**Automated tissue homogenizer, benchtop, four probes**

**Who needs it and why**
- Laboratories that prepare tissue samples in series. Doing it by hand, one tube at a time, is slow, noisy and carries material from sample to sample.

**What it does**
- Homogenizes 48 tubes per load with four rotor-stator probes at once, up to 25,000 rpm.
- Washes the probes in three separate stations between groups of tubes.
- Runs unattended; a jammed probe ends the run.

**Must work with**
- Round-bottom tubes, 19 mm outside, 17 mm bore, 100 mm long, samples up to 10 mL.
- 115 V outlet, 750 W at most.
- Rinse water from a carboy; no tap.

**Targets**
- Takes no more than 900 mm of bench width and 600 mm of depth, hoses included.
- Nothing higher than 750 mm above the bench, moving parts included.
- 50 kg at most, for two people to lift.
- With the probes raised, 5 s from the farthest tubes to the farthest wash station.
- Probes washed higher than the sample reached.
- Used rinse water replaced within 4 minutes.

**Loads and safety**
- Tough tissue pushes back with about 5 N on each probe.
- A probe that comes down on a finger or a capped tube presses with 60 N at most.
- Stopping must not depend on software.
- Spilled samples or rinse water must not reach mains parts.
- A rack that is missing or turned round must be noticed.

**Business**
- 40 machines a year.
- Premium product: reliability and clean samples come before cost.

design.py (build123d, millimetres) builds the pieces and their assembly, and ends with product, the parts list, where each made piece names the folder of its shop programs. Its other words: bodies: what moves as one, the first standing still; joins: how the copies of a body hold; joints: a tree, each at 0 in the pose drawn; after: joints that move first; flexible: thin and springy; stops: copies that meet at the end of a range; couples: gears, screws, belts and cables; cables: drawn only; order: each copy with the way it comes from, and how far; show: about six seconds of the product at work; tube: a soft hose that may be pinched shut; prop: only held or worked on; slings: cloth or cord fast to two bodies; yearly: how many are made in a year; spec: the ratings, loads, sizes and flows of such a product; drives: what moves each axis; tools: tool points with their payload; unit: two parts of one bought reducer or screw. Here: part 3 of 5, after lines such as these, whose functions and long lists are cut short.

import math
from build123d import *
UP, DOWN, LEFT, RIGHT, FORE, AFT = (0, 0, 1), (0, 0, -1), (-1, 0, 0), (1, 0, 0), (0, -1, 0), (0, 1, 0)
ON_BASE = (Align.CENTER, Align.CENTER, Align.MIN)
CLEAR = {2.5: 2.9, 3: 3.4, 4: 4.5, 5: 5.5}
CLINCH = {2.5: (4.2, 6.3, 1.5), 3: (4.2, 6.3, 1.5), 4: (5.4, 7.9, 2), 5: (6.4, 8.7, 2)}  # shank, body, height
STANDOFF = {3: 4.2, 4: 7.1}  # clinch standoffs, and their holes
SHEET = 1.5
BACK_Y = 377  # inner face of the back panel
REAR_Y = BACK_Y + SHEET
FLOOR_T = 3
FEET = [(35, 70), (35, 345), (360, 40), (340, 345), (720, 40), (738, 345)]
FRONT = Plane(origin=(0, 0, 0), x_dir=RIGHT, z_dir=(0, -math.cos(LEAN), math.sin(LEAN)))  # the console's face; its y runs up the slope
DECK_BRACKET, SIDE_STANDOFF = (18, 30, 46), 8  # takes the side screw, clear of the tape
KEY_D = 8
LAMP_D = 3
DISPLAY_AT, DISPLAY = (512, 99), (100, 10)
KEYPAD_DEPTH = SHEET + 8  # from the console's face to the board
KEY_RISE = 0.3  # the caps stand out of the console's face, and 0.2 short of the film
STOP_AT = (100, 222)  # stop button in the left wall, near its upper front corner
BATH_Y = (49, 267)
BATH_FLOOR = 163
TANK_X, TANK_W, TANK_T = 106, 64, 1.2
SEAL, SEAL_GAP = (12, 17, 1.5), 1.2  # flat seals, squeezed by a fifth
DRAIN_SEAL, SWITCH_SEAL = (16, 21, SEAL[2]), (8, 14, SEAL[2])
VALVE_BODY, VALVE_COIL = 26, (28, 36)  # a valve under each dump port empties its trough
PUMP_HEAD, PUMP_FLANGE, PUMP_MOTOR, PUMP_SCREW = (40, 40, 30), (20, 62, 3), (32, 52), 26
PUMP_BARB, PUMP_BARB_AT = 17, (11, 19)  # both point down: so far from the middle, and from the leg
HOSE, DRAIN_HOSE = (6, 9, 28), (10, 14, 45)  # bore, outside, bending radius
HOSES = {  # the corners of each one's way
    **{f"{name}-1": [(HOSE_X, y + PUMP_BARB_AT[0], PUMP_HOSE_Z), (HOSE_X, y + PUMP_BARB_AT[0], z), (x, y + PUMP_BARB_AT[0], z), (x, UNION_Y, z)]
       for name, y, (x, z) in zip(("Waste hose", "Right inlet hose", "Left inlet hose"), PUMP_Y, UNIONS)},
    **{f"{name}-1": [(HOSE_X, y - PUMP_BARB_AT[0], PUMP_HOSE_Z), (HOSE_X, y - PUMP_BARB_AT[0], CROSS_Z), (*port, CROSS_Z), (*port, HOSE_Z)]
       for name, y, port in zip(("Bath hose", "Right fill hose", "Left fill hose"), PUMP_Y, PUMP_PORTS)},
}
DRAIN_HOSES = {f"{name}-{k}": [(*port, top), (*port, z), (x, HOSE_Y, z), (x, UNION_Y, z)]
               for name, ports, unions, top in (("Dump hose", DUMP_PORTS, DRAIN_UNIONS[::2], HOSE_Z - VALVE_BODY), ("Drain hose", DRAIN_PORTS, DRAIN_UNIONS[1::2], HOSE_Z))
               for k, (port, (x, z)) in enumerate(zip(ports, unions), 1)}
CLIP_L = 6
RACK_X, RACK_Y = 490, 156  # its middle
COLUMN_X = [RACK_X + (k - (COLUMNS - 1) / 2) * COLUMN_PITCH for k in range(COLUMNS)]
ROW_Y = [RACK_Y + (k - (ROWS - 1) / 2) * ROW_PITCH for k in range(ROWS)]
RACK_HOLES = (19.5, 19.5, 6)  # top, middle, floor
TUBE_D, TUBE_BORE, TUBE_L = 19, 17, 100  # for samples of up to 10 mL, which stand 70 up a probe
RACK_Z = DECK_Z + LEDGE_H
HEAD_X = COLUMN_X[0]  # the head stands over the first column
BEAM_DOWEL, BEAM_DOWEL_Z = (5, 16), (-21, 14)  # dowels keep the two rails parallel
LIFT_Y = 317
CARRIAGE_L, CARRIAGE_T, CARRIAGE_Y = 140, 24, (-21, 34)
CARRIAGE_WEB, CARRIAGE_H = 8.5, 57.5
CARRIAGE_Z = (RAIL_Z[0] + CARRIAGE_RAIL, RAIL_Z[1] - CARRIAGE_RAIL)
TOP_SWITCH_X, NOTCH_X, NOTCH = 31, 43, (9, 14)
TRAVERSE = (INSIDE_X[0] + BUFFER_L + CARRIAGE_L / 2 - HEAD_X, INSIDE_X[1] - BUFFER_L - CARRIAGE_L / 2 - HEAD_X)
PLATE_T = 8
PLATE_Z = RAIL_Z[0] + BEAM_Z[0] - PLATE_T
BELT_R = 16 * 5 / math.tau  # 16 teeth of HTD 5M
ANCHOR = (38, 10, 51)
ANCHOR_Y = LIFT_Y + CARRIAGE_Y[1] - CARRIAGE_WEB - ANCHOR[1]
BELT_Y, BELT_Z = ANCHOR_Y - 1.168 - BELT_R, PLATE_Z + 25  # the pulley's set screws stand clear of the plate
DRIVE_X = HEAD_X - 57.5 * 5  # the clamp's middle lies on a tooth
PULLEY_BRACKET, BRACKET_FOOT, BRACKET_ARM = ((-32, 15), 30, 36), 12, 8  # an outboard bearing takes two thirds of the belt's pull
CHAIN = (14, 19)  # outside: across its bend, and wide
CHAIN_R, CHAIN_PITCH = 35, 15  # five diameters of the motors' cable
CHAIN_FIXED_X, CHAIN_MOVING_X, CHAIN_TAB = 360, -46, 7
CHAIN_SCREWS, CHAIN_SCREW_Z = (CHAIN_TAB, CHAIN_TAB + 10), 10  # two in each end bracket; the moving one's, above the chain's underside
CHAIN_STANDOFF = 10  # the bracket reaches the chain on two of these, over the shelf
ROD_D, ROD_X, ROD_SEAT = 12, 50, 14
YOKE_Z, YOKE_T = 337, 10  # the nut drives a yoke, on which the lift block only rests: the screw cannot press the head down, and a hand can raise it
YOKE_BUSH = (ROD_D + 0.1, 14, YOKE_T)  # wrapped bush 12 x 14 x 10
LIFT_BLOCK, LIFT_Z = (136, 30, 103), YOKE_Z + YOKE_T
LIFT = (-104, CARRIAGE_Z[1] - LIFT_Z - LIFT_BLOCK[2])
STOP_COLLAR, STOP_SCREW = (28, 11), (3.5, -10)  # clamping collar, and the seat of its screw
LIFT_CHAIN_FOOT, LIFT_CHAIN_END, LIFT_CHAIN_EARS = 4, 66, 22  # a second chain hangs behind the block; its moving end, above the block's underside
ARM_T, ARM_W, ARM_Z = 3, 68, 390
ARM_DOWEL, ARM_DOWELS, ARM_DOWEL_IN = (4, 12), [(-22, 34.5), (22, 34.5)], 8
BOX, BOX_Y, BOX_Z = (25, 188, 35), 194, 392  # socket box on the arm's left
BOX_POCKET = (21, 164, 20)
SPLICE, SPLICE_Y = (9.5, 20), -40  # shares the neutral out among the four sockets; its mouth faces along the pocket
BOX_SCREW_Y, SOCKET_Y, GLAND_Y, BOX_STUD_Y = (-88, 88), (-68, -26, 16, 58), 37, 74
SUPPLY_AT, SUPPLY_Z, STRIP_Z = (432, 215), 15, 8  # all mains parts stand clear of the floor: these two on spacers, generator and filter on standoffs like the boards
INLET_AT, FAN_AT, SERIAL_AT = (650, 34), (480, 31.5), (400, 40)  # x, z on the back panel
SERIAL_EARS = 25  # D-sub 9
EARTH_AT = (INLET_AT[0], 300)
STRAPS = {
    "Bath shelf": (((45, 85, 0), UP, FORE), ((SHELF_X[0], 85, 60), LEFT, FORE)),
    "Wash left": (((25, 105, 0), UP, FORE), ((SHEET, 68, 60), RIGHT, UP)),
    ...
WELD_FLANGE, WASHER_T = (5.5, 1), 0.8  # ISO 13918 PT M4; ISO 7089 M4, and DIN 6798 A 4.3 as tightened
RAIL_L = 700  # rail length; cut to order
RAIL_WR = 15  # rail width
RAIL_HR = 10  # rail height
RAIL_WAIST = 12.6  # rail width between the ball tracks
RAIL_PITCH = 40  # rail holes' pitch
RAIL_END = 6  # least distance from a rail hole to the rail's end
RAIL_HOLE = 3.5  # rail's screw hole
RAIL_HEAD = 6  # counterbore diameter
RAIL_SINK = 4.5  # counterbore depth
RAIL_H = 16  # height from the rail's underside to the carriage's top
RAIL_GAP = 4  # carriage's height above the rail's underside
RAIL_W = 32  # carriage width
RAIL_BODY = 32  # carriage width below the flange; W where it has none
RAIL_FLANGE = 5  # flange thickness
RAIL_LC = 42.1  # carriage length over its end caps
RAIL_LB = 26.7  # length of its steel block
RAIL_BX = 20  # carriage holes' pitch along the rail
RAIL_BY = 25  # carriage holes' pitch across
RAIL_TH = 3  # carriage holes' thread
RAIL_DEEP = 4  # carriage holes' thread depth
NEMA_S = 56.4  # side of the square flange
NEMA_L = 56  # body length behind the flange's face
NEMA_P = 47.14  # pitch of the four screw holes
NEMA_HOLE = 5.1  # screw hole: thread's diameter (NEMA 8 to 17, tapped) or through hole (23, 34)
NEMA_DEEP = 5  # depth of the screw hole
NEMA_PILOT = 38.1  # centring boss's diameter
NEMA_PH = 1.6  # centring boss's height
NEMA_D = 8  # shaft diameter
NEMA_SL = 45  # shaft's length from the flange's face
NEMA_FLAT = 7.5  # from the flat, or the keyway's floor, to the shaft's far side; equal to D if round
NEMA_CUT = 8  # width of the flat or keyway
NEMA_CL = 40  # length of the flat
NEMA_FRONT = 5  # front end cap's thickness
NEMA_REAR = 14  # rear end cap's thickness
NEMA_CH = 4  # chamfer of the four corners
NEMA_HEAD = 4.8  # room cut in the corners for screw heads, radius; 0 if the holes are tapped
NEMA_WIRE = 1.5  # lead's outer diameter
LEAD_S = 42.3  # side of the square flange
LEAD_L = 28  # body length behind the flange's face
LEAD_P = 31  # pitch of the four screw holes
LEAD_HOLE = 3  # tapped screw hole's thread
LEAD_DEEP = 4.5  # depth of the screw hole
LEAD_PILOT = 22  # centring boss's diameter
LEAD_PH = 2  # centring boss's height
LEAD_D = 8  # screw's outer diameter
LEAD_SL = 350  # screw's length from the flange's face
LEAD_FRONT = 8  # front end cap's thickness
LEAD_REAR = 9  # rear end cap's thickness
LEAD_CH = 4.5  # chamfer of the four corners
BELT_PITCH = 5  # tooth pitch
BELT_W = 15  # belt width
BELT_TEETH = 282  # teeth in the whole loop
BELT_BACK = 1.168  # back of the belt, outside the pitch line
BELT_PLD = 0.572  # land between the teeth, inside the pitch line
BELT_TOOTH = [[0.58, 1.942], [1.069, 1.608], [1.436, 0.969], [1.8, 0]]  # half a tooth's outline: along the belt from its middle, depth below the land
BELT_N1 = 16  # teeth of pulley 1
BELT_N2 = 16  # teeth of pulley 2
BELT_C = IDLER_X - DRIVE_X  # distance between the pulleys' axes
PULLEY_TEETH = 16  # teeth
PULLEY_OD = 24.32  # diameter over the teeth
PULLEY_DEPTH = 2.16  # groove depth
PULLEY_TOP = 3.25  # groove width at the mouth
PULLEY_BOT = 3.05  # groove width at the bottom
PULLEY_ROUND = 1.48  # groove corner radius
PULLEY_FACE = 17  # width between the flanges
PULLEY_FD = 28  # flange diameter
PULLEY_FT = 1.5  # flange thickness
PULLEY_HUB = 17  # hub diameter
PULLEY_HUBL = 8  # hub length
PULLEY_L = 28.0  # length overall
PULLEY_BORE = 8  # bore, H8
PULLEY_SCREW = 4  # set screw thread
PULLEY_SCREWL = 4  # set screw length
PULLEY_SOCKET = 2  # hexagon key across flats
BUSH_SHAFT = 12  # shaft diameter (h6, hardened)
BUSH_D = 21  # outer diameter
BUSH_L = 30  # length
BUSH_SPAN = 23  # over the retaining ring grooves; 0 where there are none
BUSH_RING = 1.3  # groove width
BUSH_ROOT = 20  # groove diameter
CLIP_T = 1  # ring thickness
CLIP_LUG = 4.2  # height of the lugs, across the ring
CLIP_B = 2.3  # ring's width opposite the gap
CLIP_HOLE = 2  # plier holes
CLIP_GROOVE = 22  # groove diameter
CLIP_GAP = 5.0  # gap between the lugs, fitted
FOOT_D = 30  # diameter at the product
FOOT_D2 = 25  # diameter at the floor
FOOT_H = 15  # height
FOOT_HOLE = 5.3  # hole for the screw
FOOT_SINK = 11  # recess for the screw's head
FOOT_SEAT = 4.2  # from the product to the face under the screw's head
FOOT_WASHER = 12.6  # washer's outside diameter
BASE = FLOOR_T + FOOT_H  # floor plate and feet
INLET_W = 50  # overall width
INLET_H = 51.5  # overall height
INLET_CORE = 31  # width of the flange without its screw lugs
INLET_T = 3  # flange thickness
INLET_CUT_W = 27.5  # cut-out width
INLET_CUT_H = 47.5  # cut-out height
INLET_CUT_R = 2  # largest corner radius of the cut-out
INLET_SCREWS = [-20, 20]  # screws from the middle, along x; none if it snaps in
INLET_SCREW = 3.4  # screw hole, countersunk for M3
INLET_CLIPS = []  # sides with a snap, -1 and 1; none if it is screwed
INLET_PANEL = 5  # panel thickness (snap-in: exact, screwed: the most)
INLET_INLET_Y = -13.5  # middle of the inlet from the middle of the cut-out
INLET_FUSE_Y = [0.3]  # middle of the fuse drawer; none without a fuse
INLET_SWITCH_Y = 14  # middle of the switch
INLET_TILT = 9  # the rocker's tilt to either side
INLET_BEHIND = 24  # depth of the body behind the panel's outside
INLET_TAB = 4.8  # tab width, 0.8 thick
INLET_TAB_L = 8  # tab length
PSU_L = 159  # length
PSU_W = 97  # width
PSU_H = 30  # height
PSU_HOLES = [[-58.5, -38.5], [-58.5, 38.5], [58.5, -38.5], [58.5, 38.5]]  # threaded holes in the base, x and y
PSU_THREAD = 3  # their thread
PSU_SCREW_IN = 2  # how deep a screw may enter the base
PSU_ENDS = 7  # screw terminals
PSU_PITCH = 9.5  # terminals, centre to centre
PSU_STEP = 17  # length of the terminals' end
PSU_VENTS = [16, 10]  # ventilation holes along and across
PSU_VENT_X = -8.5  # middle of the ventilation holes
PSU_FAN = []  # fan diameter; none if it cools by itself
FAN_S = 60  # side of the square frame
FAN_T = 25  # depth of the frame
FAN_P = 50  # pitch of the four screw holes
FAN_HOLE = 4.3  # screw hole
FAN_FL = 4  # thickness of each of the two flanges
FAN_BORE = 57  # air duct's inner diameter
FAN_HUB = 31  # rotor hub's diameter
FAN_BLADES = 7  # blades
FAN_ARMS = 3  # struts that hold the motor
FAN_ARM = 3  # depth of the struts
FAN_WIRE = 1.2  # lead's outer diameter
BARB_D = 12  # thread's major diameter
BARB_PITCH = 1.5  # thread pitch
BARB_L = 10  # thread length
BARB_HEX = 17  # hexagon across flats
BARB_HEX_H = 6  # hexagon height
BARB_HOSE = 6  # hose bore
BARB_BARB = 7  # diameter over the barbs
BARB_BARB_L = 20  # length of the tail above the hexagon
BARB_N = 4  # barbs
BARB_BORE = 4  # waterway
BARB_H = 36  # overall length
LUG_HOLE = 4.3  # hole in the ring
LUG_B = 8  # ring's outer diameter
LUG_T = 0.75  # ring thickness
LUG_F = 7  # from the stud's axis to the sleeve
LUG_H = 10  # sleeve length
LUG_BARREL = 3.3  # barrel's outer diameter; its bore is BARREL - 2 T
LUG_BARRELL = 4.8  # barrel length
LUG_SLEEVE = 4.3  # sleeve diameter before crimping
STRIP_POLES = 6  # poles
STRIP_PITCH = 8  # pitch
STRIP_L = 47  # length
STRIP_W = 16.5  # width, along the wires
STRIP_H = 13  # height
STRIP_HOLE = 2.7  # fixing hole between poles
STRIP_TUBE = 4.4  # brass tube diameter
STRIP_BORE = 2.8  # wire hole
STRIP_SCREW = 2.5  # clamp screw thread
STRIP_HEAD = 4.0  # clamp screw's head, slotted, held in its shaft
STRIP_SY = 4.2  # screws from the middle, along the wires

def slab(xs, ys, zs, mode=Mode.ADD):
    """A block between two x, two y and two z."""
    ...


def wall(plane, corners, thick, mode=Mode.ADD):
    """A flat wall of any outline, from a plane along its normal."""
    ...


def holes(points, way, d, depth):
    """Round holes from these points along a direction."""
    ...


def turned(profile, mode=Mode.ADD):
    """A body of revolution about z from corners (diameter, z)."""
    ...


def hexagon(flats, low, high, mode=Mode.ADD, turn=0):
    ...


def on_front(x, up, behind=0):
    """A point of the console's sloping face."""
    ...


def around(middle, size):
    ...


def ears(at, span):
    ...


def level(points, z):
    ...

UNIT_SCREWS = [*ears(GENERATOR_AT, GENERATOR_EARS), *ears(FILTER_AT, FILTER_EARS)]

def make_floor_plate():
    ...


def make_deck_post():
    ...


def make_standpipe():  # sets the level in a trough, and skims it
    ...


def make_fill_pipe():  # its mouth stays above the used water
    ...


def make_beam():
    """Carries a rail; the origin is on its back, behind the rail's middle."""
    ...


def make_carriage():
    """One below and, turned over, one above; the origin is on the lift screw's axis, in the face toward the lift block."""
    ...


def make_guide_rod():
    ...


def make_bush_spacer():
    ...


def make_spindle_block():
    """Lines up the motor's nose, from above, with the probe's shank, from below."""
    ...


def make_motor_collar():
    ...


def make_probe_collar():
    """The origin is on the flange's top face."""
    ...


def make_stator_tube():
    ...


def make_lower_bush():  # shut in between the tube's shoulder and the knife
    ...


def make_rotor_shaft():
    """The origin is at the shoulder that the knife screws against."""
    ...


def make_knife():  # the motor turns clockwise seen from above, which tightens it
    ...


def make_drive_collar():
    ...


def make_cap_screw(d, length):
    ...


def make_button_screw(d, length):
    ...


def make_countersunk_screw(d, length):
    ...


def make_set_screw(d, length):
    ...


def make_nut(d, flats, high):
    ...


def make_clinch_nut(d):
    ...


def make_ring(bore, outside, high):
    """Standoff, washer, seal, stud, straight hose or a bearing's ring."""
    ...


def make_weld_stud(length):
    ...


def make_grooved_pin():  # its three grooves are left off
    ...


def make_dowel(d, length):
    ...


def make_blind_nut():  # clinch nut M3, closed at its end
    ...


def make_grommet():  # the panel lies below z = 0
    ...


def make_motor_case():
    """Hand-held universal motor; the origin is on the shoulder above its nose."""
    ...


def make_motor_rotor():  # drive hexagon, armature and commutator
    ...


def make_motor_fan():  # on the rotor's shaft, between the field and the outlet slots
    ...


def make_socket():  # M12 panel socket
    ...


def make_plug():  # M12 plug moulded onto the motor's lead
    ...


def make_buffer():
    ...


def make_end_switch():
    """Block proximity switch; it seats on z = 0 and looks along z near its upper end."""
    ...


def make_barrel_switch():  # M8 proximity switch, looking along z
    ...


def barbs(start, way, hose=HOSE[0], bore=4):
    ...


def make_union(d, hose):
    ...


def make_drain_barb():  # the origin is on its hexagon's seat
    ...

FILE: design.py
def make_pump():
    """Peristaltic, for a panel, which lies below z = 0."""
    (aside, out), long = PUMP_BARB_AT, PUMP_HEAD[1] / 2 + PUMP_BARB
    with BuildPart() as pump:
        Box(*PUMP_HEAD, align=ON_BASE)
        fillet(pump.edges().filter_by(Axis.Z), 5)
        Box(*PUMP_FLANGE, align=ON_BASE)
        with Locations((0, 0, -PUMP_MOTOR[1])):  # gear motor
            Cylinder(PUMP_MOTOR[0] / 2, PUMP_MOTOR[1], align=ON_BASE)
        with Locations(*[Plane(origin=(side * aside, 0, out), z_dir=AFT) for side in (-1, 1)]):  # barbs
            Cylinder(3.3, long, align=ON_BASE)
        holes([(side * aside, 0, out) for side in (-1, 1)], AFT, 4.8, long)
        with BuildSketch(Plane.XZ):  # the tube's way round the rotor
            with Locations((aside, out)):
                Circle(2.4)
        revolve(revolution_arc=180, axis=Axis((0, 0, 0), DOWN), mode=Mode.SUBTRACT)
        holes([(0, side * PUMP_SCREW, 0) for side in (-1, 1)], UP, CLEAR[4], PUMP_FLANGE[2])
    return pump.part


def make_dump_valve():
    """The origin is on the seat of its threaded stub, which turns in the body."""
    hose, end = DRAIN_HOSE[0], BARB_HEX_H + VALVE_BODY
    with BuildPart() as valve:
        hexagon(22, 0, BARB_HEX_H)
        turned([(hose - 2, -BARB_L), (14, -BARB_L), (16, 1 - BARB_L), (16, end), *barbs(end, 1, hose, hose - 2)])
        slab(around(0, VALVE_BODY), around(0, VALVE_BODY), (BARB_HEX_H, end))
        with Locations(Plane(origin=(-VALVE_BODY / 2, 0, end - VALVE_BODY / 2), z_dir=LEFT)):  # coil
            Cylinder(VALVE_COIL[0] / 2, VALVE_COIL[1], align=ON_BASE)
        holes([(0, 0, 0)], UP, hose - 2, end)
    return valve.part


def make_splice():  # closed-end crimp in its insulating cap; the origin is in its mouth
    d, long = SPLICE
    with BuildPart() as splice:
        turned([(d - 2, 0), (d, 0), (d, 6 - long), (d - 3, 4 - long), (d - 3, -long), (0, -long), (0, -8), (d - 2, -8)])
    return splice.part


def hose_way(size, corners):
    """From the origin, along corners that are given in the machine's frame."""
    with BuildLine() as way:
        FilletPolyline(*[Vector(c) - Vector(corners[0]) for c in corners], radius=size[2])
    return way.wire()


def make_hose(size, corners):  # starts downward
    bore, outside, _ = size
    path = hose_way(size, corners)
    with BuildPart() as hose:
        with BuildSketch():
            Circle(outside / 2)
            Circle(bore / 2, mode=Mode.SUBTRACT)
        sweep(path=path)
    return hose.part


def make_transducer():  # hangs from z = 0
    with BuildPart() as transducer:
        turned([(0, 0), (38, 0), (38, -6), (32, -20), (32, -24), (35, -24), (35, -34), (32, -34), (32, -44), (14, -44), (14, -50), (0, -50)])
    return transducer.part


def make_cased_unit(size, span):  # a closed metal case with two ears
    with BuildPart() as unit:
        Box(*size, align=ON_BASE)
        fillet(unit.edges().filter_by(Axis.Z), 3)
        slab(around(0, span + 12), (-9, 9), (0, 1))
        holes(level(ears((0, 0), span), 0), UP, CLEAR[4], 1)
    return unit.part


def make_serial_socket():  # its flange lies below z = 0
    with BuildPart() as socket:
        slab((-15.4, 15.4), (-6.25, 6.25), (-4, 0))
        slab((-9, 9), (-5, 5), (-10, -4))
        wall(Plane.XY, [(-7, -4), (7, -4), (8.2, 4), (-8.2, 4)], 6)
        holes([(2.77 * k, 1.4, 6) for k in range(-2, 3)] + [(2.77 * (k + 0.5), -1.4, 6) for k in range(-2, 2)], DOWN, 1, 5)
        holes(level(ears((0, 0), SERIAL_EARS), 0), DOWN, 3, 4)
    return socket.part


def make_key():
    """Tactile switch with its round cap, standing on the board; it is pressed through the overlay."""
    high = KEYPAD_DEPTH + KEY_RISE
    with BuildPart() as key:
        Box(6, 6, 4, align=ON_BASE)
        turned([(0, 4), (KEY_D, 4), (KEY_D, high - 0.3), (KEY_D - 0.6, high), (0, high)])
    return key.part


def make_lamp():
    with BuildPart() as lamp:
        Cylinder(2.2, 5, align=ON_BASE)  # spacer
        Cylinder(LAMP_D / 2, KEYPAD_DEPTH - 0.2, align=ON_BASE)
        fillet(lamp.edges().group_by(Axis.Z)[-1], 1.2)
    return lamp.part


def make_display():
    with BuildPart() as display:
        Box(DISPLAY[0] + 4, DISPLAY[1] + 6, 6, align=ON_BASE)
        Box(*DISPLAY, KEYPAD_DEPTH, align=ON_BASE)
    return display.part


def make_sample_tube():
    with BuildPart() as tube:
        for d, mode in ((TUBE_D, Mode.ADD), (TUBE_BORE, Mode.SUBTRACT)):
            with BuildSketch(Plane.XZ):
                with BuildLine():
                    RadiusArc((0, (TUBE_D - d) / 2), (d / 2, TUBE_D / 2), -d / 2)
                    Polyline((d / 2, TUBE_D / 2), (d / 2, TUBE_L), (0, TUBE_L), (0, (TUBE_D - d) / 2))
                make_face()
            revolve(mode=mode)
    return tube.part


CHAIN_END_X = HEAD_X + CHAIN_MOVING_X

CHAIN_LOOP_X = CHAIN_END_X + TRAVERSE[0] / 2  # the loop moves half as far as the carriage
LIFT_LOOP_Z = LIFT_Z + LIFT_CHAIN_END + LIFT[0] / 2


def chain_links(runs):
    """A chain on its side, with its two runs (y, length) along x; the origin is the middle of its loop."""

    def band(across):
        with BuildSketch() as strip:
            Circle(CHAIN_R + across / 2)
            Circle(CHAIN_R - across / 2, mode=Mode.SUBTRACT)
            Rectangle(2 * CHAIN_R, 4 * CHAIN_R, align=(Align.MIN, Align.CENTER), mode=Mode.SUBTRACT)
            for y, long in runs:
                with Locations((long / 2, y)):
                    Rectangle(long, across)
        return strip.sketch

    with BuildPart() as chain:
        extrude(band(CHAIN[0]), amount=CHAIN[1])
        extrude(Pos(0, 0, 1.5) * band(CHAIN[0] - 2.5), amount=CHAIN[1] - 3, mode=Mode.SUBTRACT)
        links = [Pos(x, y, CHAIN[1] / 2) for y, long in runs for x in range(CHAIN_PITCH // 2, int(long) - 6, CHAIN_PITCH)]
        links += [Rot(0, 0, a) * Pos(0, CHAIN_R, CHAIN[1] / 2) for a in range(15, 180, 30)]
        with Locations(*links):  # gaps between the links' cross bars
            Box(CHAIN_PITCH / 2, CHAIN[0] + 2, CHAIN[1] - 3, mode=Mode.SUBTRACT)
    return chain.part


def chain_tab(y, long, screws, foot=0):
    """An end bracket that is screwed down on the chain's side."""
    slab((long, long + screws[-1] + 5), around(y, CHAIN[0]), (-foot, 1.5))
    holes([(long + x, y, -foot) for x in screws], UP, CLEAR[3], foot + 1.5)


def make_cable_chain():
    fixed, moving, inside = CHAIN_FIXED_X - CHAIN_LOOP_X, CHAIN_END_X - CHAIN_LOOP_X, CHAIN[0] / 2 - CHAIN_R
    with BuildPart() as chain:
        add(chain_links(((CHAIN_R, fixed), (-CHAIN_R, moving))))
        chain_tab(CHAIN_R, fixed, CHAIN_SCREWS)
        slab((moving, moving + CHAIN_SCREWS[-1] + 5), (inside - 1.5, inside), (1.5, CHAIN[1]))  # the moving end's bracket stands upright, clear of the shelf
        holes([(moving + x, inside, CHAIN_SCREW_Z) for x in CHAIN_SCREWS], FORE, CLEAR[3], 1.5)
    return chain.part


def make_lift_chain():  # hangs by a flange from the upper carriage
    fixed, moving = CARRIAGE_Z[1] - LIFT_LOOP_Z, LIFT_Z + LIFT_CHAIN_END - LIFT_LOOP_Z
    with BuildPart() as chain:
        add(chain_links(((CHAIN_R, fixed - 2), (-CHAIN_R, moving))))
        chain_tab(-CHAIN_R, moving, [CHAIN_TAB], LIFT_CHAIN_FOOT)
        slab((fixed - 2, fixed), around(CHAIN_R, LIFT_CHAIN_EARS + 8), (0, CHAIN[1]))
        slab((fixed - 2, fixed), around(CHAIN_R, NOTCH[0]), (1.5, CHAIN[1] - 1.5), Mode.SUBTRACT)
        holes([(fixed, y, CHAIN[1] / 2) for y in around(CHAIN_R, LIFT_CHAIN_EARS)], LEFT, CLEAR[3], 2)
    return chain.part


def rail_helper(length, play):  # the rail's section, grown by the play, drawn along x
    w, n, h = RAIL_WR / 2 + play, RAIL_WAIST / 2 + play, RAIL_HR
    with BuildPart() as bar:
        with BuildSketch(Plane.YZ):
            with BuildLine():
                Polyline((0, -play), (w, -play), (w, h * 0.45), (n, h * 0.58), (n, h * 0.68), (w, h * 0.8), (w, h * 0.95 + play), (w - h * 0.05, h + play), (0, h + play), close=True)
            make_face()
            mirror(about=Plane.YZ)
        extrude(amount=length / 2, both=True)
    return bar.part


def make_rail():
    count = int((RAIL_L - 2 * RAIL_END) // RAIL_PITCH) + 1
    with BuildPart() as rail:
        add(rail_helper(RAIL_L, 0))
        with Locations((0, 0, RAIL_HR)):
            with GridLocations(RAIL_PITCH, 1, count, 1):
                CounterBoreHole(RAIL_HOLE / 2, RAIL_HEAD / 2, RAIL_SINK)
    return rail.part


def make_rail_block():
    with BuildPart() as carriage:
        with Locations((0, 0, RAIL_H)):
            Box(RAIL_LB, RAIL_BODY, RAIL_H - RAIL_GAP, align=(Align.CENTER, Align.CENTER, Align.MAX))
            Box(RAIL_LB, RAIL_W, RAIL_FLANGE, align=(Align.CENTER, Align.CENTER, Align.MAX))
        chamfer(carriage.edges().filter_by(Axis.X).group_by(Axis.Z)[-1], RAIL_H * 0.02)
        with Locations((0, 0, RAIL_GAP)):  # the plastic end caps, a little smaller than the block
            Box(RAIL_LC, RAIL_BODY * 0.97, (RAIL_H - RAIL_GAP) * 0.95, align=(Align.CENTER, Align.CENTER, Align.MIN))
        with Locations((RAIL_LC / 2 - RAIL_H * 0.04, 0, RAIL_GAP), (RAIL_H * 0.04 - RAIL_LC / 2, 0, RAIL_GAP)):  # the line between cap and end seal
            Box(0.3, RAIL_W, RAIL_H, align=(Align.CENTER, Align.CENTER, Align.MIN), mode=Mode.SUBTRACT)
            Box(0.3, RAIL_BODY * 0.94, (RAIL_H - RAIL_GAP) * 0.92, align=(Align.CENTER, Align.CENTER, Align.MIN))
        add(rail_helper(RAIL_LC, 0.15), mode=Mode.SUBTRACT)
        with Locations((0, 0, RAIL_H - RAIL_DEEP / 2)):
            with GridLocations(RAIL_BX, RAIL_BY, 2, 2):
                Cylinder(RAIL_TH / 2, RAIL_DEEP, mode=Mode.SUBTRACT)
    return carriage.part


def nema_helper(top, tall):
    """A length of the body behind the flange, with room for the screw heads."""
    with BuildPart() as block:
        with Locations((0, 0, top - tall / 2)):
            Box(NEMA_S, NEMA_S, tall)
        chamfer(block.edges().filter_by(Axis.Z), NEMA_CH)
        if NEMA_HEAD:
            for a in (45, 135, 225, 315):
                with Locations(Location((0, 0, 0), (0, 0, a)) * Location((NEMA_P * 0.7071, 0, top - tall / 2))):
                    Cylinder(NEMA_HEAD, tall, mode=Mode.SUBTRACT)
                    Box(NEMA_S, 2 * NEMA_HEAD, tall, align=(Align.MIN, Align.CENTER, Align.CENTER), mode=Mode.SUBTRACT)
    return block.part


def make_nema_caps():
    with BuildPart() as caps:
        with Locations((0, 0, -NEMA_FRONT / 2)):
            Box(NEMA_S, NEMA_S, NEMA_FRONT)
        chamfer(caps.edges().filter_by(Axis.Z), NEMA_CH)
        with Locations((0, 0, NEMA_PH / 2)):
            Cylinder(NEMA_PILOT / 2, NEMA_PH)
        with Locations((0, 0, NEMA_PH)):
            Hole(NEMA_D / 2 + 0.1, NEMA_PH + NEMA_FRONT - 1)
            CounterBoreHole(NEMA_D / 2 + 0.1, NEMA_D * 0.9, 0.6, NEMA_PH + 1)  # shallow recess in front of the bearing
        with Locations(*[(x, y, 0) for x in (-NEMA_P / 2, NEMA_P / 2) for y in (-NEMA_P / 2, NEMA_P / 2)]):
            Hole(NEMA_HOLE / 2, NEMA_DEEP)
        add(nema_helper(NEMA_REAR - NEMA_L, NEMA_REAR))
        with Locations((0, -NEMA_S / 2, NEMA_REAR * 0.6 - NEMA_L)):
            Box(4 * NEMA_WIRE + 1.5, 4, NEMA_WIRE + 1.5, mode=Mode.SUBTRACT)  # where the leads come out
        if not NEMA_HEAD:
            with Locations(*[(x, y, -NEMA_L + 0.6) for x in (-NEMA_P / 2, NEMA_P / 2) for y in (-NEMA_P / 2, NEMA_P / 2)]):
                Cylinder((NEMA_S - NEMA_P) / 4, 1.2, mode=Mode.SUBTRACT)  # the case screws' heads lie in these
    return caps.part


def make_nema_stator():
    return nema_helper(-NEMA_FRONT, NEMA_L - NEMA_FRONT - NEMA_REAR)


def make_nema_shaft():
    low = 1.2 - NEMA_FRONT
    with BuildPart() as shaft:
        with Locations((0, 0, (NEMA_SL + low) / 2)):
            Cylinder(NEMA_D / 2, NEMA_SL - low)
        chamfer(shaft.edges().group_by(Axis.Z)[-1], 0.06 * NEMA_D)
        if NEMA_FLAT < NEMA_D:
            with Locations((0, NEMA_FLAT - NEMA_D / 2, NEMA_SL - NEMA_CL / 2)):
                Box(NEMA_CUT, NEMA_D, NEMA_CL, align=(Align.CENTER, Align.MIN, Align.CENTER), mode=Mode.SUBTRACT)
    return shaft.part


def make_lead_caps():
    with BuildPart() as caps:
        with Locations((0, 0, -LEAD_FRONT / 2)):
            Box(LEAD_S, LEAD_S, LEAD_FRONT)
        with Locations((0, 0, LEAD_REAR / 2 - LEAD_L)):
            Box(LEAD_S, LEAD_S, LEAD_REAR)
        chamfer(caps.edges().filter_by(Axis.Z), LEAD_CH)
        with Locations((0, 0, LEAD_PH / 2)):
            Cylinder(LEAD_PILOT / 2, LEAD_PH)
        with Locations((0, 0, LEAD_PH)):
            Hole(LEAD_D / 2 + 0.1, LEAD_PH + LEAD_FRONT - 1)
        with Locations(*[(x, y, 0) for x in (-LEAD_P / 2, LEAD_P / 2) for y in (-LEAD_P / 2, LEAD_P / 2)]):
            Hole(LEAD_HOLE / 2, LEAD_DEEP)
        with Locations(*[(x, y, -LEAD_L + 0.6) for x in (-LEAD_P / 2, LEAD_P / 2) for y in (-LEAD_P / 2, LEAD_P / 2)]):
            Cylinder((LEAD_S - LEAD_P) / 4, 1.2, mode=Mode.SUBTRACT)  # the case screws' heads lie in these
        with Locations((0, -LEAD_S / 2, LEAD_REAR * 0.6 - LEAD_L)):
            Box(16, 12, 5, mode=Mode.SUBTRACT)  # socket for the leads' plug
        with Locations(*[Location((2 * k - 5, -LEAD_S / 2 + 3.5, LEAD_REAR * 0.6 - LEAD_L), (90, 0, 0)) for k in range(6)]):
            Cylinder(0.3, 5.5)  # its six pins
    return caps.part


def make_lead_stator():
    with BuildPart() as stator:
        with Locations((0, 0, (LEAD_REAR - LEAD_L - LEAD_FRONT) / 2)):
            Box(LEAD_S, LEAD_S, LEAD_L - LEAD_FRONT - LEAD_REAR)
        chamfer(stator.edges().filter_by(Axis.Z), LEAD_CH)
    return stator.part


def make_lead_screw():
    low = 1.2 - LEAD_FRONT
    with BuildPart() as screw:
        with Locations((0, 0, (LEAD_SL + low) / 2)):
            Cylinder(LEAD_D / 2, LEAD_SL - low)
        chamfer(screw.edges().group_by(Axis.Z)[-1], 0.8)
    return screw.part


def belt_helper(s, h):
    # the point that lies s along the loop, clockwise from the top of pulley 1, and h outside the pitch line
    r1, r2 = BELT_N1 * BELT_PITCH / (2 * math.pi), BELT_N2 * BELT_PITCH / (2 * math.pi)
    a = math.asin((r1 - r2) / BELT_C)
    run = BELT_C * math.cos(a)
    if s < run:  # upper run
        return (r1 + h) * math.sin(a) + s * math.cos(a), (r1 + h) * math.cos(a) - s * math.sin(a)
    s -= run
    if s < r2 * (math.pi - 2 * a):  # round pulley 2
        t = math.pi / 2 - a - s / r2
        return BELT_C + (r2 + h) * math.cos(t), (r2 + h) * math.sin(t)
    s -= r2 * (math.pi - 2 * a)
    if s < run:  # lower run
        return BELT_C + (r2 + h) * math.sin(a) - s * math.cos(a), -(r2 + h) * math.cos(a) - s * math.sin(a)
    t = a - math.pi / 2 - (s - run) / r1  # round pulley 1
    return (r1 + h) * math.cos(t), (r1 + h) * math.sin(t)


def make_belt():
    half = [(u, -BELT_PLD - depth) for u, depth in BELT_TOOTH]
    inside = [belt_helper((k + 0.5) * BELT_PITCH + u, h) for k in range(BELT_TEETH) for u, h in [(-u, h) for u, h in half[::-1]] + half]
    a = math.asin((BELT_N1 - BELT_N2) * BELT_PITCH / (2 * math.pi * BELT_C))
    r1, r2 = [n * BELT_PITCH / (2 * math.pi) + BELT_BACK for n in (BELT_N1, BELT_N2)]
    top1, top2 = (r1 * math.sin(a), r1 * math.cos(a)), (BELT_C + r2 * math.sin(a), r2 * math.cos(a))
    with BuildPart() as belt:
        with BuildLine(Plane.XY.offset(-BELT_W / 2)) as back:  # the smooth back
            Line(top1, top2)
            ThreePointArc(top2, (BELT_C + r2, 0), (top2[0], -top2[1]))
            Line((top2[0], -top2[1]), (top1[0], -top1[1]))
            ThreePointArc((top1[0], -top1[1]), (-r1, 0), top1)
        extrude(Face(back.wire(), [Wire.make_polygon([(x, y, -BELT_W / 2) for x, y in inside])]), amount=BELT_W, dir=(0, 0, 1))
    return belt.part


def make_pulley():
    with BuildSketch() as groove:
        Polygon((0.3, PULLEY_TOP / 2), (-PULLEY_DEPTH, PULLEY_BOT / 2), (-PULLEY_DEPTH, -PULLEY_BOT / 2), (0.3, -PULLEY_TOP / 2), align=None)
        fillet(groove.vertices().sort_by(Axis.X)[:2], PULLEY_ROUND)
    with BuildPart() as pulley:
        with Locations((0, 0, PULLEY_HUBL)):
            Cylinder(PULLEY_OD / 2 - PULLEY_DEPTH - 0.4, PULLEY_L - PULLEY_HUBL, align=(Align.CENTER, Align.CENTER, Align.MIN))
        with Locations((0, 0, PULLEY_HUBL), (0, 0, PULLEY_L - PULLEY_FT)):
            Cylinder(PULLEY_FD / 2, PULLEY_FT, align=(Align.CENTER, Align.CENTER, Align.MIN))
        Cylinder(PULLEY_HUB / 2, PULLEY_HUBL, align=(Align.CENTER, Align.CENTER, Align.MIN))
        Cylinder(PULLEY_BORE / 2, 3 * PULLEY_L, mode=Mode.SUBTRACT)
        for turn in (0, 90):  # threaded holes for the set screws
            with Locations(Location((0, 0, PULLEY_HUBL / 2), (0, 0, turn)) * Location((0, 0, 0), (0, 90, 0))):
                Cylinder(PULLEY_SCREW / 2 + 0.03, PULLEY_HUB, align=(Align.CENTER, Align.CENTER, Align.MIN), mode=Mode.SUBTRACT)
        with BuildSketch(Plane.XY.offset(PULLEY_HUBL + PULLEY_FT)):
            Circle(PULLEY_OD / 2)
            Circle(PULLEY_OD / 2 - PULLEY_DEPTH - 0.4, mode=Mode.SUBTRACT)
            with PolarLocations(PULLEY_OD / 2, PULLEY_TEETH):
                add(groove.sketch, mode=Mode.SUBTRACT)
        extrude(amount=PULLEY_FACE)
    return pulley.part


def make_pulley_set_screws():
    with BuildPart() as screws:
        for turn, start in ((0, PULLEY_BORE / 2), (90, NEMA_FLAT - NEMA_D / 2)):
            with BuildSketch(Plane(Location((0, 0, PULLEY_HUBL / 2), (0, 0, turn)) * Location((start, 0, 0), (0, 90, 0)))):
                Circle(PULLEY_SCREW / 2)
            extrude(amount=PULLEY_SCREWL)
            with BuildSketch(Plane(Location((0, 0, PULLEY_HUBL / 2), (0, 0, turn)) * Location((start + PULLEY_SCREWL, 0, 0), (0, 90, 0)))):
                RegularPolygon(PULLEY_SOCKET / 2, 6, major_radius=False)
            extrude(amount=-PULLEY_SCREWL / 2, mode=Mode.SUBTRACT)
    return screws.part


def make_ball_bush():
    low = (Align.CENTER, Align.CENTER, Align.MIN)
    with BuildPart() as bush:
        Cylinder(BUSH_D / 2, BUSH_L, align=low)
        chamfer(bush.edges().filter_by(GeomType.CIRCLE), BUSH_D * 0.02)
        if BUSH_SPAN:  # grooves for retaining rings
            with Locations((0, 0, BUSH_L / 2 - BUSH_SPAN / 2), (0, 0, BUSH_L / 2 + BUSH_SPAN / 2 - BUSH_RING)):
                Cylinder(BUSH_D, BUSH_RING, align=low, mode=Mode.SUBTRACT)
                Cylinder(BUSH_ROOT / 2, BUSH_RING, align=low)
        with Locations((0, 0, 0), (0, 0, BUSH_L - BUSH_D * 0.03)):  # the end seals lie a little inside the sleeve
            Cylinder(BUSH_D * 0.3 + BUSH_SHAFT * 0.2, BUSH_D * 0.03, align=low, mode=Mode.SUBTRACT)
        Cylinder(BUSH_SHAFT / 2 + 0.02, BUSH_L, align=low, mode=Mode.SUBTRACT)
    return bush.part


def make_circlip():
    outer = CLIP_GROOVE / 2  # it presses on the groove's floor
    reach, across = outer - CLIP_LUG + CLIP_HOLE, CLIP_GAP / 2 + CLIP_HOLE  # a plier hole from the middle of the ring, and of the gap
    turn = math.asin(across / reach)
    with BuildPart() as ring:
        with BuildSketch() as flat:
            Circle(outer + CLIP_B)
            with Locations((0, -0.2 * CLIP_B)):
                Circle(outer - 0.8 * CLIP_B, mode=Mode.SUBTRACT)  # off centre: the ring thins towards its lugs
            with Locations(Location((0, 0, 0), (0, 0, math.degrees(turn)))):
                with Locations((-CLIP_GAP / 4, -outer)):
                    Rectangle(2 * CLIP_HOLE + CLIP_GAP / 2, 2 * CLIP_LUG)
            mirror(about=Plane.YZ)
            Circle(outer, mode=Mode.INTERSECT)
            Rectangle(CLIP_GAP, 2 * outer, align=(Align.CENTER, Align.MAX), mode=Mode.SUBTRACT)
            fillet(flat.vertices(), 0.2 * CLIP_B)
            with Locations(*[(side * across, -reach * math.cos(turn)) for side in (-1, 1)]):
                Circle(CLIP_HOLE / 2, mode=Mode.SUBTRACT)  # for the pliers
        extrude(amount=CLIP_T)
    return ring.part


def make_foot():
    with BuildPart() as foot:
        with Locations((0, 0, -FOOT_H / 2)):
            Cone(FOOT_D2 / 2, FOOT_D / 2, FOOT_H)
        fillet(foot.edges().group_by(Axis.Z)[0], 0.08 * FOOT_H + 0.3)
        with Locations((0, 0, -FOOT_H / 2)):
            Cylinder(FOOT_HOLE / 2, FOOT_H, mode=Mode.SUBTRACT)
        with Locations((0, 0, -(FOOT_H + FOOT_SEAT) / 2)):
            Cylinder(FOOT_SINK / 2, FOOT_H - FOOT_SEAT, mode=Mode.SUBTRACT)
        with Locations((0, 0, 0.5 - FOOT_SEAT)):
            Cylinder(FOOT_WASHER / 2, 1, mode=Mode.SUBTRACT)  # the washer, moulded in
    return foot.part


def make_foot_washer():
    with BuildPart() as washer:
        with Locations((0, 0, 0.5 - FOOT_SEAT)):
            Cylinder(FOOT_WASHER / 2, 1)
            Cylinder(FOOT_HOLE / 2, 1, mode=Mode.SUBTRACT)
    return washer.part


def make_inlet():
    floor = INLET_T - 16.5  # the pins stand on it
    with BuildPart() as inlet:
        with BuildSketch():
            RectangleRounded(INLET_CORE, INLET_H, 2)
            for x in INLET_SCREWS:
                with Locations((x, 0)):
                    Circle(INLET_W / 2 - abs(x))
            make_hull()
        extrude(amount=INLET_T)
        with BuildSketch():
            RectangleRounded(INLET_CUT_W - 0.4, INLET_CUT_H - 0.4, INLET_CUT_R + 0.3)
        extrude(amount=-INLET_BEHIND)
        with BuildSketch(Plane.XY.offset(INLET_T)):
            with Locations((0, INLET_INLET_Y)):
                Polygon((-12.3, -8.3), (12.3, -8.3), (12.3, 3.3), (7.3, 8.3), (-7.3, 8.3), (-12.3, 3.3), align=None)
        extrude(amount=-16.5, mode=Mode.SUBTRACT)
        with Locations((-7, INLET_INLET_Y - 2, floor - 0.5), (7, INLET_INLET_Y - 2, floor - 0.5), (0, INLET_INLET_Y + 2, floor - 0.5)):
            Box(2, 4, 15.5, align=(Align.CENTER, Align.CENTER, Align.MIN))
        with Locations((-7, INLET_INLET_Y - 2, -INLET_BEHIND), (7, INLET_INLET_Y - 2, -INLET_BEHIND), (0, INLET_INLET_Y + 2, -INLET_BEHIND), *[(x, INLET_SWITCH_Y + y, -INLET_BEHIND) for x in (-4, 4) for y in (-3.5, 3.5)]):
            Box(0.8, INLET_TAB, 2 * INLET_TAB_L)
        with Locations((0, INLET_SWITCH_Y, INLET_T)):
            Box(19.2, 13, 18, mode=Mode.SUBTRACT)  # the rocker's well
        for x in INLET_SCREWS:
            with Locations((x, 0, INLET_T)):
                CounterSinkHole(INLET_SCREW / 2, 3.2)
        for side in INLET_CLIPS:  # snaps that spring out behind the panel
            with BuildSketch(Plane.XZ):
                Polygon((side * (INLET_CUT_W / 2 - 0.5), -INLET_PANEL - 0.1), (side * (INLET_CUT_W / 2 + 1), -INLET_PANEL - 0.1), (side * (INLET_CUT_W / 2 - 0.5), -INLET_PANEL - 7), align=None)
            extrude(amount=4, both=True)
        for y in INLET_FUSE_Y:
            with BuildSketch(Plane.XY.offset(INLET_T)):
                with Locations((0, y)):
                    Rectangle(24, 8)
                    Rectangle(23, 7, mode=Mode.SUBTRACT)
                with Locations((0, y - 3)):
                    Rectangle(7, 2)  # notch to pull the drawer out
            extrude(amount=-1.5, mode=Mode.SUBTRACT)
    return inlet.part


def make_inlet_rocker():
    with BuildPart() as rocker:
        with BuildSketch(Plane.XZ):
            Polygon((-8.8, 3.2), (0, 1.8), (8.8, 3.2), (8.2, -3), (-8.2, -3), align=None)
        extrude(amount=6.3, both=True)
    return rocker.part.moved(Location((0, INLET_SWITCH_Y, INLET_T - 1), (0, -INLET_TILT, 0)))


def make_supply():
    edge = PSU_L / 2 - PSU_STEP  # the cover ends here, the terminals begin
    side = -PSU_W / 2 + 3 + PSU_ENDS * PSU_PITCH / 2  # middle of the terminals
    low = Align.CENTER, Align.CENTER, Align.MIN
    with BuildPart() as supply:
        with Locations((-PSU_STEP / 2, 0, 0)):
            Box(PSU_L - PSU_STEP, PSU_W, PSU_H, align=low)
        Box(PSU_L, PSU_W, 1.5, align=low)
        with Locations((edge + PSU_STEP / 2 - 1, side, 0)):
            Box(PSU_STEP - 2, PSU_ENDS * PSU_PITCH + 1.5, PSU_H - 13, align=low)
        with Locations(*[(edge + PSU_STEP / 2 - 1, side + (k - PSU_ENDS / 2) * PSU_PITCH, 0) for k in range(PSU_ENDS + 1)]):
            Box(PSU_STEP - 2, 1.5, PSU_H - 5, align=low)
        with Locations(*[(edge + PSU_STEP / 2, side + (k + 0.5 - PSU_ENDS / 2) * PSU_PITCH, PSU_H - 13) for k in range(PSU_ENDS)]):
            Cylinder(PSU_PITCH * 0.35, 2.5, align=low)  # terminal screws
        with Locations(*[(edge + PSU_STEP / 2, side + (k + 0.5 - PSU_ENDS / 2) * PSU_PITCH, PSU_H - 10.5) for k in range(PSU_ENDS)]):
            Box(PSU_PITCH * 0.6, 1, 1.6, mode=Mode.SUBTRACT)
        with Locations(Location((edge, PSU_W / 2 - 5, PSU_H / 2), (0, 90, 0))):
            Cylinder(2.5, 4, align=low)  # trims the output voltage
        with Locations((PSU_VENT_X, 0, PSU_H)):
            with GridLocations(8, 8, *PSU_VENTS):
                Cylinder(2.5, 2, mode=Mode.SUBTRACT)
        for fan in PSU_FAN:
            with BuildSketch(Plane.XY.offset(PSU_H)):
                with Locations((-PSU_L / 2 + fan / 2 + 8, 0)):
                    for r in (1, 0.78, 0.56):
                        Circle(r * fan / 2)
                        Circle(r * fan / 2 - 4, mode=Mode.SUBTRACT)
                    Rectangle(fan, 3, mode=Mode.SUBTRACT)
                    Rectangle(3, fan, mode=Mode.SUBTRACT)
            extrude(amount=-1, mode=Mode.SUBTRACT)
        with Locations(*[(x, y, 0) for x, y in PSU_HOLES]):
            Cylinder(PSU_THREAD / 2, PSU_SCREW_IN, align=low, mode=Mode.SUBTRACT)
    return supply.part


def make_supply_cover():
    edge = PSU_L / 2 - PSU_STEP
    with BuildPart() as cover:
        with Locations((edge + 0.3, -PSU_W / 2 + 3 + PSU_ENDS * PSU_PITCH / 2, PSU_H - 0.5)):
            Box(PSU_STEP - 0.3, PSU_ENDS * PSU_PITCH + 1.5, 1.2, align=(Align.MIN, Align.CENTER, Align.MAX))
        with Locations((PSU_L / 2, -PSU_W / 2 + 3 + PSU_ENDS * PSU_PITCH / 2, PSU_H - 0.5)):
            Box(1.2, PSU_ENDS * PSU_PITCH + 1.5, 7, align=(Align.MAX, Align.CENTER, Align.MAX))
    return cover.part


def make_fan_frame():
    with BuildPart() as frame:
        with BuildSketch(Plane.XY, Plane.XY.offset(FAN_T - FAN_FL)):
            RectangleRounded(FAN_S, FAN_S, (FAN_S - FAN_P) * 0.42)
        extrude(amount=FAN_FL)
        with Locations((0, 0, FAN_T / 2)):
            Cylinder(FAN_S / 2 - 0.2, FAN_T)
            Cylinder(FAN_BORE / 2, FAN_T, mode=Mode.SUBTRACT)
        with Locations((0, 0, FAN_ARM / 2)):
            Cylinder(FAN_HUB / 2, FAN_ARM)  # motor's base, with the circuit board inside
        reach = (FAN_BORE + 1 - FAN_HUB) / 2 + 1
        for k in range(FAN_ARMS):
            with Locations(Location((0, 0, 0), (0, 0, 360 / FAN_ARMS * k - 90)) * Location((FAN_HUB / 2 - 1 + reach / 2, 0, FAN_ARM / 2))):
                Box(reach, 2 * FAN_WIRE + 1.4, FAN_ARM)
        with Locations(*[(x, y, FAN_T / 2) for x in (-FAN_P / 2, FAN_P / 2) for y in (-FAN_P / 2, FAN_P / 2)]):
            Cylinder(FAN_HOLE / 2, FAN_T, mode=Mode.SUBTRACT)
        with Locations((0, -FAN_HUB / 2 + 1 - FAN_S / 2, FAN_WIRE / 2)):
            Box(2 * FAN_WIRE + 0.1, FAN_S, FAN_WIRE + 0.1, mode=Mode.SUBTRACT)  # the leads' channel, out through the flange
    return frame.part


def make_fan_rotor():
    low, high = FAN_ARM + 0.4, FAN_T - 0.5
    tall, tip = high - low - 0.8, FAN_BORE / 2 - 0.012 * FAN_S - 0.1
    with BuildPart() as blade:
        for r, lean in ((FAN_HUB / 2 - 0.6, 48), (tip + 2, 28)):
            c, s = math.cos(math.radians(lean)), math.sin(math.radians(lean))
            half = tall / s / 2 * 0.94
            with BuildSketch(Plane((r, 0, (low + high) / 2), (0, c, s), (1, 0, 0))):
                with BuildLine():
                    ThreePointArc((-half, 0), (0, half * 0.14 + 0.5 + FAN_S / 150), (half, 0))
                    ThreePointArc((half, 0), (0, half * 0.14), (-half, 0))
                make_face()
        loft()
        with Locations((0, 0, (low + high) / 2)):
            Cylinder(tip, high - low, mode=Mode.INTERSECT)
    with BuildPart() as rotor:
        with Locations((0, 0, (low + high) / 2)):
            Cylinder(FAN_HUB / 2, high - low)
        fillet(rotor.edges().group_by(Axis.Z)[-1], FAN_HUB * 0.04)
        for k in range(FAN_BLADES):
            add(blade.part.rotate(Axis.Z, 360 / FAN_BLADES * k))
    return rotor.part


def make_hose_barb():
    with BuildPart() as fitting:
        with BuildSketch():
            RegularPolygon(BARB_HEX / 2, 6, major_radius=False)
        extrude(amount=BARB_HEX_H)
        Cone(BARB_HEX * 0.475 + 1.732 * BARB_HEX_H, BARB_HEX * 0.475, BARB_HEX_H, align=(Align.CENTER, Align.CENTER, Align.MIN), mode=Mode.INTERSECT)  # corners turned off
        with Locations((0, 0, -BARB_PITCH)):
            Cylinder(BARB_D / 2, BARB_L - BARB_PITCH, align=(Align.CENTER, Align.CENTER, Align.MAX))
        chamfer(fitting.edges().group_by(Axis.Z)[0], 0.6 * BARB_PITCH)
        Cylinder(BARB_D / 2 - 0.65 * BARB_PITCH, BARB_PITCH, align=(Align.CENTER, Align.CENTER, Align.MAX))  # the thread's run-out
        neck = 0.2 * BARB_BARB_L  # a plain neck, then the barbs
        pitch = (BARB_BARB_L - neck) / BARB_N
        with Locations((0, 0, BARB_HEX_H)):
            Cylinder(BARB_HOSE / 2, neck, align=(Align.CENTER, Align.CENTER, Align.MIN))
        with Locations(*[(0, 0, BARB_HEX_H + neck + k * pitch) for k in range(BARB_N)]):
            Cone(BARB_BARB / 2, BARB_HOSE / 2 - 0.1, pitch, align=(Align.CENTER, Align.CENTER, Align.MIN))
        Cylinder(BARB_BORE / 2, 3 * BARB_H, mode=Mode.SUBTRACT)
    return fitting.part


def make_lug_terminal():
    with BuildPart() as terminal:
        with BuildSketch():
            Circle(LUG_B / 2)
            with Locations((LUG_F / 2 - 0.1, 0)):
                Rectangle(LUG_F - 0.2, 0.85 * LUG_BARREL)  # the neck, which runs into the barrel
            Circle(LUG_HOLE / 2, mode=Mode.SUBTRACT)
        extrude(amount=LUG_T)
        with BuildSketch(Plane.YZ.offset(LUG_F - 0.8)):
            with Locations((0, LUG_BARREL / 2)):
                Circle(LUG_BARREL / 2)
                Circle(LUG_BARREL / 2 - LUG_T, mode=Mode.SUBTRACT)
        extrude(amount=LUG_BARRELL)
    return terminal.part


def make_lug_sleeve():
    with BuildPart() as sleeve:
        with BuildSketch(Plane.YZ.offset(LUG_F)):
            with Locations((0, LUG_BARREL / 2)):
                Circle(LUG_SLEEVE / 2)
                Circle(LUG_BARREL / 2 + 0.03, mode=Mode.SUBTRACT)
        extrude(amount=LUG_H)
        fillet(sleeve.edges().filter_by(GeomType.CIRCLE).group_by(Axis.X)[-1].sort_by(SortBy.RADIUS)[-1], 0.2)
    return sleeve.part


def make_strip_housing():
    mid = 1.2 + STRIP_TUBE / 2
    with BuildPart() as housing:
        with BuildSketch():
            Rectangle(STRIP_L - 2, STRIP_HOLE + 2.4)  # the web that joins the poles
        extrude(amount=2.5)
        with GridLocations(STRIP_PITCH, 1, STRIP_POLES, 1):
            Box(STRIP_PITCH - 1, STRIP_W, mid + STRIP_TUBE / 2 + 0.8, align=(Align.CENTER, Align.CENTER, Align.MIN))
            with Locations((0, -STRIP_SY), (0, STRIP_SY)):
                Cylinder(STRIP_HEAD / 2 + 1.05, STRIP_H, align=(Align.CENTER, Align.CENTER, Align.MIN))
        with GridLocations(STRIP_PITCH, 1, STRIP_POLES - 1, 1):
            Cylinder(STRIP_HOLE / 2, 3 * STRIP_H, mode=Mode.SUBTRACT)  # for the fixing screws, whose heads sit between the towers
        with GridLocations(STRIP_PITCH, 1, STRIP_POLES, 1):
            with Locations(Location((0, 0, mid), (90, 0, 0))):
                Cylinder(STRIP_TUBE / 2 + 0.03, STRIP_W + 1, mode=Mode.SUBTRACT)
            with Locations((0, -STRIP_SY, mid), (0, STRIP_SY, mid)):
                Cylinder(STRIP_SCREW / 2 + 0.5, STRIP_H, align=(Align.CENTER, Align.CENTER, Align.MIN), mode=Mode.SUBTRACT)
            with Locations((0, -STRIP_SY, mid + STRIP_TUBE / 2), (0, STRIP_SY, mid + STRIP_TUBE / 2)):
                Cylinder(STRIP_HEAD / 2 + 0.25, STRIP_H, align=(Align.CENTER, Align.CENTER, Align.MIN), mode=Mode.SUBTRACT)  # room for the head to come down
    return housing.part


def make_strip_tubes():
    with BuildPart() as tubes:
        with GridLocations(STRIP_PITCH, 1, STRIP_POLES, 1):
            with Locations(Location((0, 0, 1.2 + STRIP_TUBE / 2), (90, 0, 0))):
                Cylinder(STRIP_TUBE / 2, STRIP_W - 4)
                Cylinder(STRIP_BORE / 2, STRIP_W, mode=Mode.SUBTRACT)
            with Locations((0, -STRIP_SY, 1.2 + STRIP_TUBE / 2), (0, STRIP_SY, 1.2 + STRIP_TUBE / 2)):
                Cylinder(STRIP_SCREW / 2 + 0.03, STRIP_H, align=(Align.CENTER, Align.CENTER, Align.MIN), mode=Mode.SUBTRACT)
    return tubes.part


def make_strip_screws():
    tip = 1.2 + STRIP_TUBE / 2 + STRIP_BORE / 2
    with BuildPart() as screws:
        with GridLocations(STRIP_PITCH, 1, STRIP_POLES, 1):
            with Locations((0, -STRIP_SY, tip), (0, STRIP_SY, tip)):
                Cylinder(STRIP_SCREW / 2, STRIP_H - 1.5 - tip, align=(Align.CENTER, Align.CENTER, Align.MIN))
            with Locations((0, -STRIP_SY, STRIP_H - 1.5), (0, STRIP_SY, STRIP_H - 1.5)):
                Cylinder(STRIP_HEAD / 2, 0.7 * STRIP_SCREW, align=(Align.CENTER, Align.CENTER, Align.MAX))
                Box(STRIP_HEAD + 1, 0.8, 1.8, mode=Mode.SUBTRACT)
    return screws.part


# Places of the copies


def spot(x, y, z):
    return [x, y, z + BASE]


def at(x, y, z, up=UP, right=None):
    """The place of a copy whose own z points along up, and its own x along right."""
    return Location(Plane(origin=spot(x, y, z), z_dir=up, x_dir=right or (AFT if up in (LEFT, RIGHT) else RIGHT)))


def at_front(x, up, behind=0, inward=False):
    return at(*on_front(x, up, behind), tuple(-FRONT.z_dir if inward else FRONT.z_dir))


def on_stud(end, z):
    point, way, along = end
    return at(*(Vector(point) + Vector(way) * z), way, along)


def spindles(z, up=UP, x=0, y=0):
    return [at(HEAD_X + x, row + y, z, up) for row in ROW_Y]


HOME = at(0, 0, 0)
TOOTH_TURN = Rot(0, 0, 180 / PULLEY_TEETH)  # the pulleys' grooves meet the belt's teeth
MOTOR_PLATE = at(DRIVE_X, BELT_Y, PLATE_Z)
TRAVERSE_MOTOR = at(DRIVE_X, BELT_Y, PLATE_Z, UP, AFT)
PULLEY_Z = BELT_Z - PULLEY_FACE / 2 - PULLEY_FT - PULLEY_HUBL
LIFT_MOTOR_Z = CARRIAGE_Z[1] + CARRIAGE_T
LIFT_MOTOR = at(HEAD_X, LIFT_Y, LIFT_MOTOR_Z, DOWN, FORE)
WEB_Y = ANCHOR_Y + ANCHOR[1]
CLAMP_Y = BELT_Y + BELT_R - BELT_PLD
BRACKET_Z = CARRIAGE_Z[1] + CARRIAGE_H
RODS = [HEAD_X - ROD_X, HEAD_X + ROD_X]
STOP_COLLAR_Z = YOKE_Z + LIFT[0] - STOP_COLLAR[1]
PULLEY_BRACKET_Z = PLATE_Z + PLATE_T + PULLEY_BRACKET[2]  # its top
TANK = at(TANK_X, sum(BATH_Y) / 2, BATH_FLOOR)
TANK_OUTSIDE = TANK_X - TANK_W / 2 - TANK_T
RACK_PLACE = at(RACK_X, RACK_Y, RACK_Z)
TUBE_Z = RACK_Z + SHEET + math.sqrt(TUBE_D**2 - RACK_HOLES[2] ** 2) / 2 - TUBE_D / 2  # its bottom sits in the floor's hole

TUBES = [*((x, ROW_Y[0]) for x in COLUMN_X[:4]), (COLUMN_X[0], ROW_Y[1])]
BOX_AT = (HEAD_X - ARM_W / 2, BOX_Y, BOX_Z + BOX[2] / 2)
SOCKETS = [(BOX_AT[0] - BOX[0] / 2, BOX_Y + y, BOX_Z + BOX[2]) for y in SOCKET_Y]
SPLICE_AT = Vector(SPLICE[0] / 2 - BOX_POCKET[0], SPLICE_Y, (SPLICE[0] - BOX_POCKET[2]) / 2)  # in the box
STOP_BUTTON = at(0, *STOP_AT, LEFT)
INLET_PLACE = at(INLET_AT[0], REAR_Y, INLET_AT[1], AFT, LEFT)
FAN_PLACE = at(FAN_AT[0], BACK_Y, FAN_AT[1], FORE, UP)
HOSE_ENDS, DRAIN_ENDS = ([(Vector(end), (Vector(near) - Vector(end)).normalized()) for way in hoses.values() for end, near in (way[:2], way[:1:-1])] for hoses in (HOSES, DRAIN_HOSES))  # and the way along the hose
FLOOR_ENDS, FAR_ENDS = zip(*STRAPS.values())
*WELDED_ENDS, PANEL_END, ARM_END = FAR_ENDS
BOX_END = ((BOX_AT[0] - BOX_POCKET[0], BOX_Y + BOX_STUD_Y, BOX_AT[2]), RIGHT, FORE)
EARTH_STEP = WASHER_T + 3.2 + LUG_T
# On a pressed stud the lug lies between washer and nut, on a welded one between flange and washer; the inlet's lies between two nuts, each on a serrated washer.
LUGS = [(((*EARTH_AT, 0), UP, AFT), EARTH_STEP - LUG_T), *((end, WELD_FLANGE[1] if end in WELDED_ENDS else WASHER_T) for end in (*FLOOR_ENDS, *FAR_ENDS, BOX_END))]
WASHERS = [(end, z + LUG_T if end in WELDED_ENDS else 0) for end, z in LUGS[1:]]
STRAP_NUTS = [(end, z + LUG_T + (WASHER_T if end in WELDED_ENDS else 0)) for end, z in LUGS[1:]]
SEAL_SINK = (SEAL_GAP - SEAL[2]) / 2

if __name__ == "__main__":
    rail, block, beam, carriage, rod, post = make_rail(), make_rail_block(), make_beam(), make_carriage(), make_guide_rod(), make_deck_post()
    foot, foot_washer, buffer, end_switch, barrel_switch = make_foot(), make_foot_washer(), make_buffer(), make_end_switch(), make_barrel_switch()
    ball_bush, circlip, spacer, key, lamp, tube = make_ball_bush(), make_circlip(), make_bush_spacer(), make_key(), make_lamp(), make_sample_tube()
    pump, barb, union, standpipe, transducer, socket, motor_plug = make_pump(), make_hose_barb(), make_union(12, HOSE[0]), make_standpipe(), make_transducer(), make_socket(), make_plug()
    drain_barb, drain_union, drain_seal, fill_pipe, nut16 = make_drain_barb(), make_union(16, DRAIN_HOSE[0]), make_ring(*DRAIN_SEAL), make_fill_pipe(), make_nut(16, 24, 8)
    beam_dowel, arm_dowel, blind_nut, lock_washer, inner608, outer608 = make_dowel(*BEAM_DOWEL), make_dowel(*ARM_DOWEL), make_blind_nut(), make_ring(4.3, 8, WASHER_T), make_ring(8, 12.5, 7), make_ring(13.1, 22, 7)
    spindle_block, collar, case, rotor, motor_fan = make_spindle_block(), make_motor_collar(), make_motor_case(), make_motor_rotor(), make_motor_fan()
    probe_collar, stator, lower_bush, shaft, knife, drive_collar = make_probe_collar(), make_stator_tube(), make_lower_bush(), make_rotor_shaft(), make_knife(), make_drive_collar()
    cap = {size: make_cap_screw(*size) for size in ((2.5, 20), (3, 8), (3, 10), (3, 12), (3, 16), (4, 12), (4, 16), (4, 40), (5, 12), (5, 16), (5, 20), (5, 35))}
    button = {size: make_button_screw(*size) for size in ((3, 6), (3, 12), (3, 20), (4, 8), (4, 10), (4, 12), (4, 20), (4, 30), (5, 12), (5, 25))}
    clinch = {d: make_clinch_nut(d) for d in CLINCH}
    nut3, nut4, nut8, nut12 = make_nut(3, 5.5, 2.4), make_nut(4, 7, 3.2), make_nut(8, 13, 4), make_nut(12, 18, 6)
    standoff = {(d, long): make_ring(d, STANDOFF[d], long) for d, long in ((3, 8), (3, CHAIN_STANDOFF), (3, 12), (4, SIDE_STANDOFF), (4, 12))}
    pin, washer3, washer4, supply_spacer, strip_spacer = make_grooved_pin(), make_ring(3.2, 7, 0.5), make_ring(4.3, 9, WASHER_T), make_ring(3.2, 6, SUPPLY_Z), make_ring(3.2, 6, STRIP_Z)
    stud, strap_stud, tie_stud, lug, lug_sleeve = make_ring(0, 4, 12), make_weld_stud(8), make_weld_stud(16), make_lug_terminal(), make_lug_sleeve()
    seal, grommet, valve, yoke_bush = make_ring(*SEAL), make_grommet(), make_dump_valve(), make_ring(*YOKE_BUSH)
    inner685, outer685, thrust_washer = make_ring(5, 6.9, 5), make_ring(7.3, 11, 5), make_ring(5.1, 6.9, 1)
    nose_screw, drive_screw, inlet_screw = make_set_screw(5, 16), make_set_screw(3, 4), make_countersunk_screw(3, 10)
    hose = {copy: at(*way[0]) * make_hose(HOSE, way) for copy, way in HOSES.items()}
    dump_hose, drain_hose = (make_hose(DRAIN_HOSE, DRAIN_HOSES[copy]) for copy in ("Dump hose-1", "Drain hose-1"))
    hose_clip, drain_clip = (make_ring(outside - 0.2, outside + 1, CLIP_L) for _, outside, _ in (HOSE, DRAIN_HOSE))
    assembly = Compound(children=[
        HOME * make_floor_plate(),  # Floor plate-1
        *[at(*p, -FLOOR_T) * foot for p in FEET],  # Foot
        *[at(*p, -FLOOR_T) * foot_washer for p in FEET],  # Foot washer
        *[at(*p, -FLOOR_T - FOOT_SEAT, DOWN) * button[5, 12] for p in FEET],  # Foot screw
        *[at(*p, 0) * clinch[5] for p in FEET],  # Foot nut
        *[at(*p, -FLOOR_T) * standoff[4, 12] for p in UNIT_SCREWS],  # Unit standoff
